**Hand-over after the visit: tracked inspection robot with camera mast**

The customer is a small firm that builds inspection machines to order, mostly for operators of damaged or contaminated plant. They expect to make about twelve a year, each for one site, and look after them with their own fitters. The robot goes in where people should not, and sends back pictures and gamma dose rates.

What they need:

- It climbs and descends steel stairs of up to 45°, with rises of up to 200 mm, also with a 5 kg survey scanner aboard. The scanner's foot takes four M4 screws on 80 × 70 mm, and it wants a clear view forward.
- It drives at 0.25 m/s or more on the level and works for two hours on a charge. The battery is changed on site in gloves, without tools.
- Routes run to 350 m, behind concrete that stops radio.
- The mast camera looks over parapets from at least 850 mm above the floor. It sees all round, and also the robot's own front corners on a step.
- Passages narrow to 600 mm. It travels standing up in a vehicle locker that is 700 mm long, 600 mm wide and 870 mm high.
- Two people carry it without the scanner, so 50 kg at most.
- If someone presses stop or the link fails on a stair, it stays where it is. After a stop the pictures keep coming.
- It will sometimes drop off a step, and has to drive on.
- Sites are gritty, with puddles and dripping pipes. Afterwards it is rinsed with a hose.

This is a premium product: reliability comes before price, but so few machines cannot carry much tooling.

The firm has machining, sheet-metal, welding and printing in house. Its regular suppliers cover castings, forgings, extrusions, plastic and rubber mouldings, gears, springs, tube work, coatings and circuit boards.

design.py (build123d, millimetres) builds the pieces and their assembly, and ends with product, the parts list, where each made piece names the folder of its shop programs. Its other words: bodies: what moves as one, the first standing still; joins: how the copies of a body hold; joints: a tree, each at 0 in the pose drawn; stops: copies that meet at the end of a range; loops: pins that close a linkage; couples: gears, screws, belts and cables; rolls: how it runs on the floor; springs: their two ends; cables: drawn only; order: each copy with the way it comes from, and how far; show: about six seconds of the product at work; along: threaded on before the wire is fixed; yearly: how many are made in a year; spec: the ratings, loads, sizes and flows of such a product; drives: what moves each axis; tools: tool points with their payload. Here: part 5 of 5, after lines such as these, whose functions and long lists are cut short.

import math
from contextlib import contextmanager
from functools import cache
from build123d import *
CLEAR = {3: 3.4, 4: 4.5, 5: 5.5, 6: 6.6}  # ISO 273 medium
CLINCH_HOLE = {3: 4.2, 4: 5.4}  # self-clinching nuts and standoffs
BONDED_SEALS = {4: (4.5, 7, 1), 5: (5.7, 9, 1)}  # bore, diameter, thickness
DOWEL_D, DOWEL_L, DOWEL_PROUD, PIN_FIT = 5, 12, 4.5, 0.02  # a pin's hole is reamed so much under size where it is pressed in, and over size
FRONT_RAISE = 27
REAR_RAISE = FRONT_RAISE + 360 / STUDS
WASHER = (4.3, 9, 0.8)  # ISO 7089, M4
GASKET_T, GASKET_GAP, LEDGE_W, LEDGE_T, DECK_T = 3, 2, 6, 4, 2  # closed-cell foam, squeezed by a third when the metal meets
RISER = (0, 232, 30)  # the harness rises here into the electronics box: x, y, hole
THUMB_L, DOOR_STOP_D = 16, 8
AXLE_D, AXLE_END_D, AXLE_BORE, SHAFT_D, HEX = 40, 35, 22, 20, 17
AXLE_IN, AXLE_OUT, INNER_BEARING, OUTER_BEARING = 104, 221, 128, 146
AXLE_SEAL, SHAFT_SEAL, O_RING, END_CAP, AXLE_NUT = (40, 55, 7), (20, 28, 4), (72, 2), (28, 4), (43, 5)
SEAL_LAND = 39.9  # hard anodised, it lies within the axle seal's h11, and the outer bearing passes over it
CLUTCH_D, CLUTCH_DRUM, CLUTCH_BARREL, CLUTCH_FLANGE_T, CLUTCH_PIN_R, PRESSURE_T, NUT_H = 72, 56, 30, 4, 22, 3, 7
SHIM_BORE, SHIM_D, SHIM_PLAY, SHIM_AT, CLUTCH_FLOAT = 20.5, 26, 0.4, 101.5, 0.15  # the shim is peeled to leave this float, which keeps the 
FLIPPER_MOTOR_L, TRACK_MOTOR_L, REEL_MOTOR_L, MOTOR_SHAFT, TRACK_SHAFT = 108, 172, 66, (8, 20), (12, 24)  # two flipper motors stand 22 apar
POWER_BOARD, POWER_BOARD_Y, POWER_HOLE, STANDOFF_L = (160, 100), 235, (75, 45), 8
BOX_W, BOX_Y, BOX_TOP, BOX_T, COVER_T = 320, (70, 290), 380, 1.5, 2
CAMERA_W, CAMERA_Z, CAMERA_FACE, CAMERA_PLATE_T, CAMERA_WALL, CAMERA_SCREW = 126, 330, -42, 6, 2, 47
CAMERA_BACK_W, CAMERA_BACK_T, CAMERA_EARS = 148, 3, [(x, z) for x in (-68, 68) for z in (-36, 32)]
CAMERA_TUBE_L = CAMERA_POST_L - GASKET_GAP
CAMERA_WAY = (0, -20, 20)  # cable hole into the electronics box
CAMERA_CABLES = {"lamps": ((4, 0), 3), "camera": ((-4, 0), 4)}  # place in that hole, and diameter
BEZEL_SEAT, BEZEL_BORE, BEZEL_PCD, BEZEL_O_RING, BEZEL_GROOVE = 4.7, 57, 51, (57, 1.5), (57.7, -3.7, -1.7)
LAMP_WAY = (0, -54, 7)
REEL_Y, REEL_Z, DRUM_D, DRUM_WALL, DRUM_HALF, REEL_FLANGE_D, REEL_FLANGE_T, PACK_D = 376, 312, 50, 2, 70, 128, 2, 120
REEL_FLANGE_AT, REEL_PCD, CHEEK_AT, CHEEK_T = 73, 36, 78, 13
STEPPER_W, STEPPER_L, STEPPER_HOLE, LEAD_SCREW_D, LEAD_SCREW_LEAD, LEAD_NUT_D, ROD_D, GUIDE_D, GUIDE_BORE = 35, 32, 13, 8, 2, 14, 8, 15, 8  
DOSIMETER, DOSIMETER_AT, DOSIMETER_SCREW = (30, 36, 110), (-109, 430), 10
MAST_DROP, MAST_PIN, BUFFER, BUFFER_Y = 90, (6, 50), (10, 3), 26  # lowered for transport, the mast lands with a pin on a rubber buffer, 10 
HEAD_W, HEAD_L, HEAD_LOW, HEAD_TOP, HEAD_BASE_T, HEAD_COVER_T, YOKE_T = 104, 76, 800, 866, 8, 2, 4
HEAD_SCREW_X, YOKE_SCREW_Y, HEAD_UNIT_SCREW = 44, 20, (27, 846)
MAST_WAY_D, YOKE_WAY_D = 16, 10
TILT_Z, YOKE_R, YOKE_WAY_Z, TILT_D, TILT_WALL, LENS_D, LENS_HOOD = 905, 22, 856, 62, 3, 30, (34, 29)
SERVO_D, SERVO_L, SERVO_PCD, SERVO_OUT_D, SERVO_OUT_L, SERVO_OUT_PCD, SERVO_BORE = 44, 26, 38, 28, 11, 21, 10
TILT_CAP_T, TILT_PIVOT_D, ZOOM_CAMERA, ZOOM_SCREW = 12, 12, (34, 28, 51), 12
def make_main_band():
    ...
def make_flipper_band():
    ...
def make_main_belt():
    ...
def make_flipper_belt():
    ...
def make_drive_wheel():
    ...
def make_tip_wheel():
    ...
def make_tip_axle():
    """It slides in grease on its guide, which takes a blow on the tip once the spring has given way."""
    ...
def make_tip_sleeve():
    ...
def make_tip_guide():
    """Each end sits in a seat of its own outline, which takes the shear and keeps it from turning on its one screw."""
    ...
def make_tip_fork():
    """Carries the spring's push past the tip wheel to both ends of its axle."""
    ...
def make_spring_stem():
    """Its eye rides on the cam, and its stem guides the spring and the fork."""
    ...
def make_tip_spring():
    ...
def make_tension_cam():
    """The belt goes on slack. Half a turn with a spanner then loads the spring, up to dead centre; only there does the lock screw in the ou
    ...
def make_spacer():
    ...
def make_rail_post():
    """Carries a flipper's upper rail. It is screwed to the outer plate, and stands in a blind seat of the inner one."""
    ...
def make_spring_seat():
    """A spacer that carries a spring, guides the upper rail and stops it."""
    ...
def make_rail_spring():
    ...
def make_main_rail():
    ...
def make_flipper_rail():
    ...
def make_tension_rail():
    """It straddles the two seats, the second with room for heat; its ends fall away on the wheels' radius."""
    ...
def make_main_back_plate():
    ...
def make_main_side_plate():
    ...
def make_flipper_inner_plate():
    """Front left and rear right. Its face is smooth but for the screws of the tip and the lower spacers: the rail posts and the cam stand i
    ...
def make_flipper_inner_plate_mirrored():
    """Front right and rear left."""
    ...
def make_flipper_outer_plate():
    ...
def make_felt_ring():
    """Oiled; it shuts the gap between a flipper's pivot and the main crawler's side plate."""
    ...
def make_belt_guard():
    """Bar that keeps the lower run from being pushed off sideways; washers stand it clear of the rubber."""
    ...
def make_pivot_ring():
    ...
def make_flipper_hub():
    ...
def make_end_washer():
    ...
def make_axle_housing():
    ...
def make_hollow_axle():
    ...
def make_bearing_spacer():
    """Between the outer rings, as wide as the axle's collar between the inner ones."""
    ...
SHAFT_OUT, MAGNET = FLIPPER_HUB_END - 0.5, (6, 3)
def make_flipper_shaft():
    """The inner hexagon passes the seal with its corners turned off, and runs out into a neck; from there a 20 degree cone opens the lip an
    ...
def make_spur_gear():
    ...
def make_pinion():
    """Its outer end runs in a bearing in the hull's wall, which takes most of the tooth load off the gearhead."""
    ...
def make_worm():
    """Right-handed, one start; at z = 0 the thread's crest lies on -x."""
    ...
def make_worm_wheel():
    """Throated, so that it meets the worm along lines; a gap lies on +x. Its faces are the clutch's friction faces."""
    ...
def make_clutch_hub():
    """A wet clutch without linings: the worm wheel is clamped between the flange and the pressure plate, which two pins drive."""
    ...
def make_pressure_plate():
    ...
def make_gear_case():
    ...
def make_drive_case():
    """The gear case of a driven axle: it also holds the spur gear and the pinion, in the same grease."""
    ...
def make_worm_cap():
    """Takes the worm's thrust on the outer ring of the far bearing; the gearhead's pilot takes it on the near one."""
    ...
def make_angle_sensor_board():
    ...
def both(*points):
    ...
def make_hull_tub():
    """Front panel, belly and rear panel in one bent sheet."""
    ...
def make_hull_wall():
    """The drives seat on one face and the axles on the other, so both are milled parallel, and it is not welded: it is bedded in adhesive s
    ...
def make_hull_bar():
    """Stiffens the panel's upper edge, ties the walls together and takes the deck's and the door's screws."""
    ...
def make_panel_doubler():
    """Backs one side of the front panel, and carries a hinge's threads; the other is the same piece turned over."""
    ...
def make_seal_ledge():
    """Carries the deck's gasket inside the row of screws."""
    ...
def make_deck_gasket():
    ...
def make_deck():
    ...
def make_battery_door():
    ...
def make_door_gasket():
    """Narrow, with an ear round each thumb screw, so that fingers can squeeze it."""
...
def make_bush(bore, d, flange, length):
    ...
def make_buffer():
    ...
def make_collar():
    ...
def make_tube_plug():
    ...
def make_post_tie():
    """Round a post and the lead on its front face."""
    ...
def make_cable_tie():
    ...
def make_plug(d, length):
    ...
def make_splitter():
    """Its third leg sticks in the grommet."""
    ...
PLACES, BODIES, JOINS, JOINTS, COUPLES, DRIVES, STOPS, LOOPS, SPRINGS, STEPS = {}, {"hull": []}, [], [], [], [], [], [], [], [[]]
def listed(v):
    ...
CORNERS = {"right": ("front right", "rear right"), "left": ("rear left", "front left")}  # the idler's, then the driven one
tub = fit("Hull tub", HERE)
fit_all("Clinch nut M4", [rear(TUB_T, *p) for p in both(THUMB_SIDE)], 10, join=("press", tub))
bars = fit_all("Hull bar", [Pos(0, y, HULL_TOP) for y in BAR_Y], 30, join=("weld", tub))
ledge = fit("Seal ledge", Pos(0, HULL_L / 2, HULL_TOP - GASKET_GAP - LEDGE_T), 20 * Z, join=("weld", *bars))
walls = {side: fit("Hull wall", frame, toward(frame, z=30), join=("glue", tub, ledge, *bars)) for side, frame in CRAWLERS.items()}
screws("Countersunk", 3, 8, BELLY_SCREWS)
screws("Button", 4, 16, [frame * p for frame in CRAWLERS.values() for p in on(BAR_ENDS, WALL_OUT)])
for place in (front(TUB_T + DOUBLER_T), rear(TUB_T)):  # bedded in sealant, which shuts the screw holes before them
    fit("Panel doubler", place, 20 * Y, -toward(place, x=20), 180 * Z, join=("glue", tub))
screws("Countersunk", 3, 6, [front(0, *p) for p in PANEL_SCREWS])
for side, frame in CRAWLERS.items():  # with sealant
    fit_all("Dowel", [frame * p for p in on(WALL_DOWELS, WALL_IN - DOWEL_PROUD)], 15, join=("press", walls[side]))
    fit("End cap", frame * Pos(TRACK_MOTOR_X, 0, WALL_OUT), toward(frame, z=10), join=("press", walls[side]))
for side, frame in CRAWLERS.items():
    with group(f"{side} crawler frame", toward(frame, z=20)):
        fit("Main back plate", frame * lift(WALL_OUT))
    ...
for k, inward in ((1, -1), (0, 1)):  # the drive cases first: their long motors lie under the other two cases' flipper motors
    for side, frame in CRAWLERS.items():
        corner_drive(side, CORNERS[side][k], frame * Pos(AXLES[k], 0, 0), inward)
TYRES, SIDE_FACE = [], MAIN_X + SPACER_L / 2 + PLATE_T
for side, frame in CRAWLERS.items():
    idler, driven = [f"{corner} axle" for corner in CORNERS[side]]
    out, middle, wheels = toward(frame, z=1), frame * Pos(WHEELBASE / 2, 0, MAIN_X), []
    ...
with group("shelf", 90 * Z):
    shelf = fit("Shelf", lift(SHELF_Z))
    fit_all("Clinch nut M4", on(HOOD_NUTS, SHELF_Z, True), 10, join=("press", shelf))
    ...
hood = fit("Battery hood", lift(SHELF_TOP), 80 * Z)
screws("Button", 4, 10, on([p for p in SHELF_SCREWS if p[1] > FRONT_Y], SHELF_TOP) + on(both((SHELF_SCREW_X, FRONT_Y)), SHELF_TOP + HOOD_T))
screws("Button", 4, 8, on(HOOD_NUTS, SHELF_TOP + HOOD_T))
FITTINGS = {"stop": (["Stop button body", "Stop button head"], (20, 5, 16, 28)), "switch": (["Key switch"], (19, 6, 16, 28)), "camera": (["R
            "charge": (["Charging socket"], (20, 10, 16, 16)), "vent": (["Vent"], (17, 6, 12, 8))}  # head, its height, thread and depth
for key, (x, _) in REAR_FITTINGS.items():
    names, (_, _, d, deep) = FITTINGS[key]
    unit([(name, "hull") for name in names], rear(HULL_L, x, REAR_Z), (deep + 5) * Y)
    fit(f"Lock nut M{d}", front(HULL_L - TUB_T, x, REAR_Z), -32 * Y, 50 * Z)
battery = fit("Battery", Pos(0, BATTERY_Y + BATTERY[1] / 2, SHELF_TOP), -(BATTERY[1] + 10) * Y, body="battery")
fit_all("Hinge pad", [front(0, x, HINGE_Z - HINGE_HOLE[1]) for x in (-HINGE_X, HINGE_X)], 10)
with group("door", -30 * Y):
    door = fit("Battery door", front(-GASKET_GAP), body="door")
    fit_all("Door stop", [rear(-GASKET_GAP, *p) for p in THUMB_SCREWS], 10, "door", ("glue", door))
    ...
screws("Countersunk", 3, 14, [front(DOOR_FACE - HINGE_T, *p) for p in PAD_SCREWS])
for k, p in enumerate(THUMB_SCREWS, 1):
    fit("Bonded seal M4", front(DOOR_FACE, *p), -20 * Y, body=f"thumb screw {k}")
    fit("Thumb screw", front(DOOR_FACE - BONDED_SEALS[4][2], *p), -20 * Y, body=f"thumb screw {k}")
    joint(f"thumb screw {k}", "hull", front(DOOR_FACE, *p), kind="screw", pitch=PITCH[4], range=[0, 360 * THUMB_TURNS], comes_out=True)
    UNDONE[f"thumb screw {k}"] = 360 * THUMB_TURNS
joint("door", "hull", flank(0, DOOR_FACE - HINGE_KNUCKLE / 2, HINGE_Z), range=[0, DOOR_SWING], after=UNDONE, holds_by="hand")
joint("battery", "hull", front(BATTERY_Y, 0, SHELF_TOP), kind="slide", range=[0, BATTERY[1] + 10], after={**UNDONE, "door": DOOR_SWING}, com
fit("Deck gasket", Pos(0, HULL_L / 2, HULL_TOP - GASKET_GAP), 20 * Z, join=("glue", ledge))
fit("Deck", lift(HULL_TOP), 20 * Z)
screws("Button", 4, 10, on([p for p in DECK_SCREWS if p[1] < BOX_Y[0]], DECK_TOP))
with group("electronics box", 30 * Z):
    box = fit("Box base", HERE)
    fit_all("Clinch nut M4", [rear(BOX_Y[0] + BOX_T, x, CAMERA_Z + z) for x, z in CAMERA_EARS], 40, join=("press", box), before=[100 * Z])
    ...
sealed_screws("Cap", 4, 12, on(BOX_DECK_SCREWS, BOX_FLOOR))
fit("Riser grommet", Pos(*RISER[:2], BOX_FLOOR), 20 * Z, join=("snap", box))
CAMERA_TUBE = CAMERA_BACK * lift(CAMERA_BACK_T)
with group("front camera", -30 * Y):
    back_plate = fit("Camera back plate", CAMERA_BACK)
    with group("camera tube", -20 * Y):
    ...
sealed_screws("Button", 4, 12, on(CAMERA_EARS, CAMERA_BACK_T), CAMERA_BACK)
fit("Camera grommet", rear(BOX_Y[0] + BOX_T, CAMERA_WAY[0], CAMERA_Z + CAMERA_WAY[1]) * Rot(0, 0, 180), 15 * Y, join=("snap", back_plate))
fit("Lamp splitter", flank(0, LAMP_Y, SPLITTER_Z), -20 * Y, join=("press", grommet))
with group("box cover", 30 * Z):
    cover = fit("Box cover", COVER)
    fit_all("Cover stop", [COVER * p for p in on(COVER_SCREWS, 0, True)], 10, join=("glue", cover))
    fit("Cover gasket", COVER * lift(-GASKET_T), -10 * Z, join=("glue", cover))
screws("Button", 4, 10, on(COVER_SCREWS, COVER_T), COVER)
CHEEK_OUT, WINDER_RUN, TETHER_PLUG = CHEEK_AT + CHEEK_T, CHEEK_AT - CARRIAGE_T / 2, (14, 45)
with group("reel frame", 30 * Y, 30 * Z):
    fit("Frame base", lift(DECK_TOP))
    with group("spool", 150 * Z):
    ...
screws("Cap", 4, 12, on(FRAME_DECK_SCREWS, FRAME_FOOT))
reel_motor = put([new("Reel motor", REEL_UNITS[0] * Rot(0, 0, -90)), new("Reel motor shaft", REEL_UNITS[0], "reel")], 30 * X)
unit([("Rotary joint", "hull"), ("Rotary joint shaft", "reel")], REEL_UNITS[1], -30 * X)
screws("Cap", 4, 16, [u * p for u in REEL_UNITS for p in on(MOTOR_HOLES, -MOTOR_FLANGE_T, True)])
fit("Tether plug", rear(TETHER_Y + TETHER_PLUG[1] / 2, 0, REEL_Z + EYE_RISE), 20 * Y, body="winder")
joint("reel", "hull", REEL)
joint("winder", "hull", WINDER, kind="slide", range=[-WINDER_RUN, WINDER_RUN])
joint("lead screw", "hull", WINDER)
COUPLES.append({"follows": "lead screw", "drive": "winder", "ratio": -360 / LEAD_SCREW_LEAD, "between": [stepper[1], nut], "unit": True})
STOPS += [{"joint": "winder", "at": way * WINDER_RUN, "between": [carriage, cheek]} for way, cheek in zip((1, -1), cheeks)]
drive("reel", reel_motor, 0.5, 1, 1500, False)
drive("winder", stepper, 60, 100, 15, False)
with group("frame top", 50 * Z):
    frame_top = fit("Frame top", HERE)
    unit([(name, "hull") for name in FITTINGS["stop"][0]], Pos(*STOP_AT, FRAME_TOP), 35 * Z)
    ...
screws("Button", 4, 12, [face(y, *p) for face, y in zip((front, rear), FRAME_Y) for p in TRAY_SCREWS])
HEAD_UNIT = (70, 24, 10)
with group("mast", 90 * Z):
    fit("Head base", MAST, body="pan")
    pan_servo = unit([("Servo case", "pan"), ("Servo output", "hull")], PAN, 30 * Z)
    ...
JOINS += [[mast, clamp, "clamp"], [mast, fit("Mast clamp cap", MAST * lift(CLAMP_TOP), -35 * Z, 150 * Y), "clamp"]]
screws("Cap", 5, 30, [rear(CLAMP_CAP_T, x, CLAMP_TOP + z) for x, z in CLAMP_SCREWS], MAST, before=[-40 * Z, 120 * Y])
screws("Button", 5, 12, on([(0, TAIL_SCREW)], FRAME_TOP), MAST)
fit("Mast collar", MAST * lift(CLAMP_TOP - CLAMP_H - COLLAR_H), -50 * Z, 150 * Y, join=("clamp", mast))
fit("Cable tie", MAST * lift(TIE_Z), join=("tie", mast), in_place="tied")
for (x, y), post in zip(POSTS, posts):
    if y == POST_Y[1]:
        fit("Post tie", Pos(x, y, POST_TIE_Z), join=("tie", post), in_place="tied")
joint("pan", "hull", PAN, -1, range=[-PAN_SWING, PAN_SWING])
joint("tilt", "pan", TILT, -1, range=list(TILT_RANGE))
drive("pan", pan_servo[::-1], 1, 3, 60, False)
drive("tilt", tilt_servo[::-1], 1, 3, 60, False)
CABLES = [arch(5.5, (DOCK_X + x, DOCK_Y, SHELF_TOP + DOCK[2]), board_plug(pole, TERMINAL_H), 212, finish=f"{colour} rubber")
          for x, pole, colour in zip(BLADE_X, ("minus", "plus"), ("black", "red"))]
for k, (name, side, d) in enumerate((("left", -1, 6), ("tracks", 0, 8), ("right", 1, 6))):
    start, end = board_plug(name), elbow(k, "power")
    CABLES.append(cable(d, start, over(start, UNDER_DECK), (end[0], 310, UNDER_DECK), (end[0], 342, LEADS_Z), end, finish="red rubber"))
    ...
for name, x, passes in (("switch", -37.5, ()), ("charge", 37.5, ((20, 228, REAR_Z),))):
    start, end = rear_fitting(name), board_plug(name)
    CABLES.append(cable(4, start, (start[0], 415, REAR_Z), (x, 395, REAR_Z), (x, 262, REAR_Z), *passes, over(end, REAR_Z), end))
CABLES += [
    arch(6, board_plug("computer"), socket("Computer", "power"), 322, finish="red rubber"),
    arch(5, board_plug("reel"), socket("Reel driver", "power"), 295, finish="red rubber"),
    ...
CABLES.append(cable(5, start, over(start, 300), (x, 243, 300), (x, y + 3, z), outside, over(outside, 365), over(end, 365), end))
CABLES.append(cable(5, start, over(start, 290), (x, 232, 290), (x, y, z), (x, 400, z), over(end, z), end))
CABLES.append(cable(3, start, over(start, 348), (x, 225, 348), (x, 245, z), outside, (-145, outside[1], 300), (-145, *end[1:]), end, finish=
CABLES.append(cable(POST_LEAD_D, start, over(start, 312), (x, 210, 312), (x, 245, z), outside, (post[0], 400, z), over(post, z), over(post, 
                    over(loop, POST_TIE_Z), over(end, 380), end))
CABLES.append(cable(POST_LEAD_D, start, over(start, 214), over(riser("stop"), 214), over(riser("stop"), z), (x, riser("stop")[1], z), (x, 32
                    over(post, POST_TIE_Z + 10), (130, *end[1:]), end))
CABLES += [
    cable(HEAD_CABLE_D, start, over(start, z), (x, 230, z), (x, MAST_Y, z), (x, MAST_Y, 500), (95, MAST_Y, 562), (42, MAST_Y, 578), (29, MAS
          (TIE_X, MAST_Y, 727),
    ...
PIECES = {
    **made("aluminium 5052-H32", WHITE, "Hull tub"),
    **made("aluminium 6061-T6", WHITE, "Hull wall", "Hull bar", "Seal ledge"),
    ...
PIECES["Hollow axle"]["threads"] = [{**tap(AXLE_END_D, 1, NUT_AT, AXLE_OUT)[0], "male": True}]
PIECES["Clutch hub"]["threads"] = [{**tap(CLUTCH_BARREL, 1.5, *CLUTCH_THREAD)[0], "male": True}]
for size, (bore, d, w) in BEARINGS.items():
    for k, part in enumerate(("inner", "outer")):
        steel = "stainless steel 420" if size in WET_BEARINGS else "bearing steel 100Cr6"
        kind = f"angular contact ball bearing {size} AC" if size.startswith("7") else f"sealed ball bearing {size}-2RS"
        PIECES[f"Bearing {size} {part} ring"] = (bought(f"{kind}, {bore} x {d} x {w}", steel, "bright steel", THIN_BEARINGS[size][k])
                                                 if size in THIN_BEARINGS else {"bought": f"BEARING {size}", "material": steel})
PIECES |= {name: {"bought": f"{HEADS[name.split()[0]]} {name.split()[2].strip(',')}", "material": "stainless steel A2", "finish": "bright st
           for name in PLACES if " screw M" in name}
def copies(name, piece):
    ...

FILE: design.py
if __name__ == "__main__":
    assembly = Compound(children=[
        *copies("Hull tub", make_hull_tub()),  # Hull tub

        *copies("Hull wall", make_hull_wall()),  # Hull wall
        *copies("Hull bar", make_hull_bar()),  # Hull bar
        *copies("Seal ledge", make_seal_ledge()),  # Seal ledge
        *copies("Panel doubler", make_panel_doubler()),  # Panel doubler
        *copies("Main back plate", make_main_back_plate()),  # Main back plate
        *copies("Spacer", make_spacer()),  # Spacer
        *copies("Rail post", make_rail_post()),  # Rail post
        *copies("Main rail", make_main_rail()),  # Main rail
        *copies("Tension rail", make_tension_rail()),  # Tension rail
        *copies("Spring seat", make_spring_seat()),  # Spring seat
        *copies("Rail spring", make_rail_spring()),  # Rail spring
        *copies("Tension cam", make_tension_cam()),  # Tension cam
        *copies("Axle housing", make_axle_housing()),  # Axle housing
        *copies("Hollow axle", make_hollow_axle()),  # Hollow axle
        *copies("Bearing spacer", make_bearing_spacer()),  # Bearing spacer
        *copies("Spur gear", make_spur_gear()),  # Spur gear
        *copies("Drive case", make_drive_case()),  # Drive case
        *copies("Pinion", make_pinion()),  # Pinion
        *copies("Gear case", make_gear_case()),  # Gear case
        *copies("Clutch hub", make_clutch_hub()),  # Clutch hub
        *copies("Worm wheel", make_worm_wheel()),  # Worm wheel
        *copies("Pressure plate", make_pressure_plate()),  # Pressure plate
        *copies("Worm", make_worm()),  # Worm
        *copies("Worm cap", make_worm_cap()),  # Worm cap
        *copies("Angle sensor board", make_angle_sensor_board()),  # Angle sensor board
        *copies("Drive wheel", make_drive_wheel()),  # Drive wheel
        *copies("Main band", make_main_band()),  # Main band
        *copies("Main belt", make_main_belt()),  # Main belt
        *copies("Main side plate", make_main_side_plate()),  # Main side plate
        *copies("Pivot ring", make_pivot_ring()),  # Pivot ring
        *copies("Felt ring", make_felt_ring()),  # Felt ring
        *copies("Flipper inner plate", make_flipper_inner_plate()),  # Flipper inner plate
        *copies("Flipper inner plate mirrored", make_flipper_inner_plate_mirrored()),  # Flipper inner plate mirrored
        *copies("Flipper rail", make_flipper_rail()),  # Flipper rail
        *copies("Tip wheel", make_tip_wheel()),  # Tip wheel
        *copies("Tip axle", make_tip_axle()),  # Tip axle
        *copies("Tip guide", make_tip_guide()),  # Tip guide
        *copies("Tip sleeve", make_tip_sleeve()),  # Tip sleeve
        *copies("Tip fork", make_tip_fork()),  # Tip fork
        *copies("Tip spring", make_tip_spring()),  # Tip spring
        *copies("Spring stem", make_spring_stem()),  # Spring stem
        *copies("Belt guard", make_belt_guard()),  # Belt guard
        *copies("Flipper shaft", make_flipper_shaft()),  # Flipper shaft
        *copies("Flipper band", make_flipper_band()),  # Flipper band
        *copies("Flipper belt", make_flipper_belt()),  # Flipper belt
        *copies("Flipper hub", make_flipper_hub()),  # Flipper hub
        *copies("Flipper outer plate", make_flipper_outer_plate()),  # Flipper outer plate
        *copies("End washer", make_end_washer()),  # End washer
        *copies("Shelf", make_shelf()),  # Shelf
        *copies("Power board", make_power_board()),  # Power board
        *copies("Battery hood", make_battery_hood()),  # Battery hood
        *copies("Hinge pad", make_hinge_pad()),  # Hinge pad
        *copies("Battery door", make_battery_door()),  # Battery door
        *copies("Door gasket", make_door_gasket()),  # Door gasket
        *copies("Door pad", make_door_pad()),  # Door pad
        *copies("Deck gasket", make_deck_gasket()),  # Deck gasket
        *copies("Deck", make_deck()),  # Deck
        *copies("Box base", make_box_base()),  # Box base
        *copies("Box side", make_box_side()),  # Box side
        *copies("Box rim", make_box_rim()),  # Box rim
        *copies("Camera back plate", make_camera_back_plate()),  # Camera back plate
        *copies("Camera tube", make_camera_tube()),  # Camera tube
        *copies("Camera post", make_camera_post()),  # Camera post
        *copies("Camera front plate", make_camera_front_plate()),  # Camera front plate
        *copies("Camera gasket", make_camera_gasket()),  # Camera gasket
        *copies("Camera back gasket", make_camera_back_gasket()),  # Camera back gasket
        *copies("Bezel", make_bezel()),  # Bezel
        *copies("Lamp bar", make_lamp_bar()),  # Lamp bar
        *copies("Box cover", make_box_cover()),  # Box cover
        *copies("Cover gasket", make_cover_gasket()),  # Cover gasket
        *copies("Frame base", make_frame_base()),  # Frame base
        *copies("Reel drum", make_reel_drum()),  # Reel drum
        *copies("Reel hub", make_reel_hub()),  # Reel hub
        *copies("Reel flange", make_reel_flange()),  # Reel flange
        *copies("Reel cheek", make_reel_cheek()),  # Reel cheek
        *copies("Winder carriage", make_winder_carriage()),  # Winder carriage
        *copies("Fibre guide", make_fibre_guide()),  # Fibre guide
        *copies("Frame post", make_frame_post()),  # Frame post
        *copies("Frame top", make_frame_top()),  # Frame top
        *copies("Mast clamp", make_mast_clamp()),  # Mast clamp
        *copies("Head base", make_head_base()),  # Head base
        *copies("Mast cap", make_mast_cap()),  # Mast cap
        *copies("Head cover", make_head_cover()),  # Head cover
        *copies("Tilt drum", make_tilt_drum()),  # Tilt drum
        *copies("Tilt cap", make_tilt_cap()),  # Tilt cap
        *copies("Yoke drive plate", make_yoke_drive_plate()),  # Yoke drive plate
        *copies("Yoke pivot plate", make_yoke_pivot_plate()),  # Yoke pivot plate
        *copies("Mast", make_mast()),  # Mast
        *copies("Mast clamp cap", make_mast_clamp_cap()),  # Mast clamp cap
        *copies("Clinch nut M4", make_clinch_nut()),  # Clinch nut M4
        *copies("Axle seal", make_lip_seal(SEAL_LAND, *AXLE_SEAL[1:])),  # Axle seal
        *copies("O-ring", make_o_ring(*O_RING)),  # O-ring
        *copies("Bezel O-ring", make_o_ring(*BEZEL_O_RING)),  # Bezel O-ring
        *copies("Bearing 6908 inner ring", make_bearing_ring("6908", False)),  # Bearing 6908 inner ring
        *copies("Bearing 6908 outer ring", make_bearing_ring("6908", True)),  # Bearing 6908 outer ring
        *copies("Bearing 6804 inner ring", make_bearing_ring("6804", False)),  # Bearing 6804 inner ring
        *copies("Bearing 6804 outer ring", make_bearing_ring("6804", True)),  # Bearing 6804 outer ring
        *copies("Shaft seal", make_lip_seal(*SHAFT_SEAL)),  # Shaft seal
        *copies("Key", make_key()),  # Key
        *copies("Housing circlip", make_circlip(65, -5.5, -7.3, 2)),  # Housing circlip
        *copies("Gear circlip", make_circlip(37.5, 4.4, 6, 1.75)),  # Gear circlip
        *copies("Dowel", make_pin(DOWEL_D, DOWEL_L)),  # Dowel
        *copies("Grease plug", make_screw("ISO4026", 6, 8)),  # Grease plug
        *copies("End cap", make_end_cap()),  # End cap
        *copies("Washer", make_ring(*WASHER)),  # Washer
        *copies("Track motor", make_gear_motor(TRACK_MOTOR_L, TRACK_SHAFT[0])),  # Track motor
        *copies("Track motor shaft", make_track_motor_shaft()),  # Track motor shaft
        *copies("Bearing 6704 inner ring", make_bearing_ring("6704", False)),  # Bearing 6704 inner ring
        *copies("Bearing 6704 outer ring", make_bearing_ring("6704", True)),  # Bearing 6704 outer ring
        *copies("Bonded seal M5", make_ring(*BONDED_SEALS[5])),  # Bonded seal M5
        *copies("Bearing 6805 inner ring", make_bearing_ring("6805", False)),  # Bearing 6805 inner ring
        *copies("Bearing 6805 outer ring", make_bearing_ring("6805", True)),  # Bearing 6805 outer ring
        *copies("Disc spring", make_disc_spring()),  # Disc spring
        *copies("Clutch nut", make_slotted_nut(CLUTCH_BARREL, 45, NUT_H)),  # Clutch nut
        *copies("Clutch shim", make_ring(SHIM_BORE, SHIM_D, AXLE_IN - CLUTCH_FLOAT - SHIM_AT)),  # Clutch shim
        *copies("Bearing 7002 inner ring", make_bearing_ring("7002", False)),  # Bearing 7002 inner ring
        *copies("Bearing 7002 outer ring", make_bearing_ring("7002", True)),  # Bearing 7002 outer ring
        *copies("Bearing 6002 inner ring", make_bearing_ring("6002", False)),  # Bearing 6002 inner ring
        *copies("Bearing 6002 outer ring", make_bearing_ring("6002", True)),  # Bearing 6002 outer ring
        *copies("Flipper motor", make_gear_motor(FLIPPER_MOTOR_L, MOTOR_SHAFT[0])),  # Flipper motor
        *copies("Flipper motor shaft", make_motor_shaft()),  # Flipper motor shaft
        *copies("Bearing 6807 inner ring", make_bearing_ring("6807", False)),  # Bearing 6807 inner ring
        *copies("Bearing 6807 outer ring", make_bearing_ring("6807", True)),  # Bearing 6807 outer ring
        *copies("Axle nut", make_slotted_nut(AXLE_END_D, *AXLE_NUT)),  # Axle nut
        *copies("Sensor magnet", make_pin(*MAGNET)),  # Sensor magnet
        *copies("Standoff", make_ring(3, CLINCH_HOLE[3], STANDOFF_L)),  # Standoff
        *copies("Motor driver", make_module("Motor driver")),  # Motor driver
        *copies("Driver plug", make_driver_plug()),  # Driver plug
        *copies("Battery dock", make_battery_dock()),  # Battery dock
        *copies("Stop button body", make_fitting(*FITTINGS["stop"][1])),  # Stop button body
        *copies("Stop button head", make_stop_head()),  # Stop button head
        *copies("Lock nut M16", make_lock_nut(16, 19, 3)),  # Lock nut M16
        *copies("Key switch", make_fitting(*FITTINGS["switch"][1])),  # Key switch
        *copies("Rear camera", make_fitting(*FITTINGS["camera"][1])),  # Rear camera
        *copies("Charging socket", make_fitting(*FITTINGS["charge"][1])),  # Charging socket
        *copies("Vent", make_fitting(*FITTINGS["vent"][1])),  # Vent
        *copies("Lock nut M12", make_lock_nut(12, 15, 3)),  # Lock nut M12
        *copies("Battery", make_battery()),  # Battery
        *copies("Door stop", make_ring(CLEAR[4], DOOR_STOP_D, GASKET_GAP)),  # Door stop
        *copies("Cover stop", make_ring(CLEAR[4], DOOR_STOP_D, GASKET_GAP)),  # Cover stop
        *copies("Hinge fixed leaf", make_hinge_leaf(-1)),  # Hinge fixed leaf
        *copies("Hinge moving leaf", make_hinge_leaf(1)),  # Hinge moving leaf
        *copies("Bonded seal M4", make_ring(*BONDED_SEALS[4])),  # Bonded seal M4
        *copies("Thumb screw", make_thumb_screw()),  # Thumb screw
        *copies("Computer", make_module("Computer")),  # Computer
        *copies("Network switch", make_module("Network switch")),  # Network switch
        *copies("Radio", make_module("Radio")),  # Radio
        *copies("Reel driver", make_module("Reel driver")),  # Reel driver
        *copies("Cable gland", make_gland()),  # Cable gland
        *copies("Antenna", make_antenna()),  # Antenna
        *copies("Riser grommet", make_sealing_grommet(RISER[2], BOX_T + DECK_T, RISER_CABLES)),  # Riser grommet
        *copies("Lamp grommet", make_grommet(LAMP_WAY[2], 3.6, CAMERA_PLATE_T)),  # Lamp grommet
        *copies("Dome", make_dome()),  # Dome
        *copies("Front camera", make_front_camera()),  # Front camera
        *copies("Lamp body", make_lamp_body()),  # Lamp body
        *copies("Lamp lens", make_lamp_lens()),  # Lamp lens
        *copies("Camera grommet", make_sealing_grommet(CAMERA_WAY[2], BOX_T + GASKET_GAP + CAMERA_BACK_T, CAMERA_CABLES)),  # Camera grommet
        *copies("Lamp splitter", make_splitter()),  # Lamp splitter
        *copies("Fibre pack", make_ring(DRUM_D, PACK_D, 2 * REEL_FLANGE_AT)),  # Fibre pack
        *copies("Lead nut", make_lead_nut()),  # Lead nut
        *copies("Guide rod", make_pin(ROD_D, 2 * CHEEK_OUT)),  # Guide rod
        *copies("Bearing 608 inner ring", make_bearing_ring("608", False)),  # Bearing 608 inner ring
        *copies("Bearing 608 outer ring", make_bearing_ring("608", True)),  # Bearing 608 outer ring
        *copies("Dosimeter", make_block(DOSIMETER, 3, [(0, -DOSIMETER_SCREW), (0, DOSIMETER_SCREW)], 4)),  # Dosimeter
        *copies("Winder motor", make_stepper()),  # Winder motor
        *copies("Lead screw", make_pin(LEAD_SCREW_D, 2 * CHEEK_OUT + 20)),  # Lead screw
        *copies("Reel motor", make_gear_motor(REEL_MOTOR_L, MOTOR_SHAFT[0])),  # Reel motor
        *copies("Reel motor shaft", make_motor_shaft()),  # Reel motor shaft
        *copies("Rotary joint", make_rotary_joint()),  # Rotary joint
        *copies("Rotary joint shaft", make_motor_shaft()),  # Rotary joint shaft
        *copies("Tether plug", make_plug(*TETHER_PLUG)),  # Tether plug
        *copies("Servo case", make_servo_case()),  # Servo case
        *copies("Servo output", make_servo_output()),  # Servo output
        *copies("Slip ring", make_slip_ring()),  # Slip ring
        *copies("Slip ring rotor", make_slip_ring_rotor()),  # Slip ring rotor
        *copies("Mast bush", make_bush(8, SERVO_BORE + 0.08, 14, CAP_TOP - CAP_LOW)),  # Mast bush
        *copies("Head controller", make_block(HEAD_UNIT, 2, both((HEAD_UNIT_SCREW[0], 0)))),  # Head controller
        *copies("Window", make_pin(LENS_D, WINDOW_T)),  # Window
        *copies("Zoom camera", make_zoom_camera()),  # Zoom camera
        *copies("Tilt bush", make_bush(TILT_PIVOT_D + 0.05, TILT_PIVOT_D + 2, 20, YOKE_T)),  # Tilt bush
        *copies("Yoke grommet", make_grommet(YOKE_WAY_D, 6, YOKE_T)),  # Yoke grommet
        *copies("Mast grommet", make_mast_grommet()),  # Mast grommet
        *copies("Mast plug", make_tube_plug()),  # Mast plug
        *copies("Mast stop pin", make_ring(MAST_PIN[0] - 2.4, MAST_PIN[0] + 0.1, MAST_PIN[1])),  # Mast stop pin
        *copies("Mast buffer", make_buffer()),  # Mast buffer
        *copies("Mast collar", make_collar()),  # Mast collar
        *copies("Post tie", make_post_tie()),  # Post tie
        *copies("Cable tie", make_cable_tie()),  # Cable tie
        *copies("Button screw M3x8, thread lock", make_screw("ISO7380", 3, 8)),  # Button screw M3x8, thread lock
        *copies("Button screw M3x10, thread lock", make_screw("ISO7380", 3, 10)),  # Button screw M3x10, thread lock
        *copies("Button screw M3x12, thread lock", make_screw("ISO7380", 3, 12)),  # Button screw M3x12, thread lock
        *copies("Button screw M4x6, thread lock", make_screw("ISO7380", 4, 6)),  # Button screw M4x6, thread lock
        *copies("Button screw M4x8, thread lock", make_screw("ISO7380", 4, 8)),  # Button screw M4x8, thread lock
        *copies("Button screw M4x10, thread lock", make_screw("ISO7380", 4, 10)),  # Button screw M4x10, thread lock
        *copies("Button screw M4x12, thread lock", make_screw("ISO7380", 4, 12)),  # Button screw M4x12, thread lock
        *copies("Button screw M4x16, thread lock", make_screw("ISO7380", 4, 16)),  # Button screw M4x16, thread lock
        *copies("Button screw M5x10, thread lock", make_screw("ISO7380", 5, 10)),  # Button screw M5x10, thread lock
        *copies("Button screw M5x12, thread lock", make_screw("ISO7380", 5, 12)),  # Button screw M5x12, thread lock
        *copies("Button screw M6x12, thread lock", make_screw("ISO7380", 6, 12)),  # Button screw M6x12, thread lock
        *copies("Cap screw M3x6, thread lock", make_screw("ISO4762", 3, 6)),  # Cap screw M3x6, thread lock
        *copies("Cap screw M3x8, thread lock", make_screw("ISO4762", 3, 8)),  # Cap screw M3x8, thread lock
        *copies("Cap screw M3x10, thread lock", make_screw("ISO4762", 3, 10)),  # Cap screw M3x10, thread lock
        *copies("Cap screw M3x30, thread lock", make_screw("ISO4762", 3, 30)),  # Cap screw M3x30, thread lock
        *copies("Cap screw M3x40, thread lock", make_screw("ISO4762", 3, 40)),  # Cap screw M3x40, thread lock
        *copies("Cap screw M4x12, thread lock", make_screw("ISO4762", 4, 12)),  # Cap screw M4x12, thread lock
        *copies("Cap screw M4x16, thread lock", make_screw("ISO4762", 4, 16)),  # Cap screw M4x16, thread lock
        *copies("Cap screw M5x16, thread lock", make_screw("ISO4762", 5, 16)),  # Cap screw M5x16, thread lock
        *copies("Cap screw M5x20, thread lock", make_screw("ISO4762", 5, 20)),  # Cap screw M5x20, thread lock
        *copies("Cap screw M5x30, thread lock", make_screw("ISO4762", 5, 30)),  # Cap screw M5x30, thread lock
        *copies("Cap screw M6x16, thread lock", make_screw("ISO4762", 6, 16)),  # Cap screw M6x16, thread lock
        *copies("Countersunk screw M3x5, thread lock", make_screw("ISO10642", 3, 5)),  # Countersunk screw M3x5, thread lock
        *copies("Countersunk screw M3x6, thread lock", make_screw("ISO10642", 3, 6)),  # Countersunk screw M3x6, thread lock
        *copies("Countersunk screw M3x8, thread lock", make_screw("ISO10642", 3, 8)),  # Countersunk screw M3x8, thread lock
        *copies("Countersunk screw M3x14, thread lock", make_screw("ISO10642", 3, 14)),  # Countersunk screw M3x14, thread lock
        *copies("Countersunk screw M3x16, thread lock", make_screw("ISO10642", 3, 16)),  # Countersunk screw M3x16, thread lock
        *copies("Countersunk screw M4x10, thread lock", make_screw("ISO10642", 4, 10)),  # Countersunk screw M4x10, thread lock
        *copies("Countersunk screw M4x12, thread lock", make_screw("ISO10642", 4, 12)),  # Countersunk screw M4x12, thread lock
        *copies("Countersunk screw M4x16, thread lock", make_screw("ISO10642", 4, 16)),  # Countersunk screw M4x16, thread lock
        *copies("Countersunk screw M6x16, thread lock", make_screw("ISO10642", 6, 16)),  # Countersunk screw M6x16, thread lock
    ])


PAYLOAD_AT = listed((CAMERA_TUBE * Pos(0, CAMERA_W / 2, CAMERA_TUBE_L / 2)).position)
FLIPPERS = [f"{corner} flipper" for pair in CORNERS.values() for corner in pair]
product = {
    "name": "Tracked survey robot with four flippers and a camera mast",
    "yearly": 12,
    "pieces": PIECES,
    "bodies": BODIES,
    "joins": JOINS,
    "joints": JOINTS,
    "stops": STOPS,
    "loops": LOOPS,
    "springs": SPRINGS,
    "couples": COUPLES,
    "drives": DRIVES,
    "rolls": {"along": [0, -1, 0], "wheels": TYRES},  # it runs on its belts, which these two wheels drive; the wheels never touch the floor
    "tools": [{"on": camera_tube, "at": PAYLOAD_AT, "payload_kg": 5}],

    # Rails: battery 25.9 V (29.4 V full), 70 A -> dock, 80 A -> two 6 mm2 leads -> stud terminals of the power board, 85 A. With every motor at its peak it gives 62 A.
    #   24 V track rail, 14 A, 30 A peak, behind a 30 A fuse and the relay K1: track driver (red lead, two 23 A contacts a pole, with CAN and the enable line).
    #   24 V flipper rail, 19 A, 30 A peak, behind a 30 A fuse and the relay K2: left and right driver (red leads, likewise, one contact a pole);
    #     behind 3 A, the reel driver (red lead through the riser) and from it the head's servos.
    #   Stop button (black lead up the right rear post), two channels: one NC contact drops the latch, the other the drivers' torque-off input. The key switch and the computer's watchdog drop the latch
    #     too, and only the operator's reset sets it again. It carries both relays, their precharge and the torque-off line; the computer reads both rails, and so sees a welded contact.
    #     Without these rails all six spring brakes close; suppressors take what the motors give back.
    #   12 V logic rail, 3 A (2.7 drawn), on a fuse of its own at the battery, behind the key switch only: computer (red lead through the riser, with CAN and the stop circuit's lines);
    #     from the computer: network switch and radio (blue leads), front and rear camera, dosimeter, head controller and zoom camera. 24 V lamp rail, 1 A, switched on the power board.
    # Track motors 7 A, 15 A peak, with their brakes and encoders: one hybrid lead each to the track driver. Flipper motors 4.3 A, 7 A peak, likewise to the left and right driver.
    # Angle sensor boards, 5 V: grey leads to the same drivers. Reel motor and winder motor with their encoders: one lead each through a gland to the reel driver.
    # Head: Ethernet, 12 V and the servos' 24 V in one cable from the network switch, up the mast and through the slip ring in the pan servo to the head controller.
    # Fibre: network switch -> gland -> rotary joint -> reel -> guide -> tether plug.
    "cables": CABLES,
    "order": STEPS[0],
    "show": [
        {"light": True, "seconds": 0.5},
        {"move": {"roll": 250, "reel": 240, "winder": 8}, "seconds": 1.5},
        {"move": {**{name: 50 if "front" in name else 35 for name in FLIPPERS}, "pan": 90, "tilt": 35}, "seconds": 2},
        {"move": {**{name: -FRONT_RAISE if "front" in name else -REAR_RAISE for name in FLIPPERS}, "pan": -90, "tilt": -45}, "seconds": 2.5},
    ],
    "spec": {"size": [873, 510, 936], "grams": 45000, "volts": 25.9, "watts": 160, "run_hours": 2,
             "loads": [{"joint": name, "newton_metres": 49} for name in FLIPPERS] + [{"on": camera_tube, "newtons": 50, "way": [0, 0, -1], "at": PAYLOAD_AT}]},
}
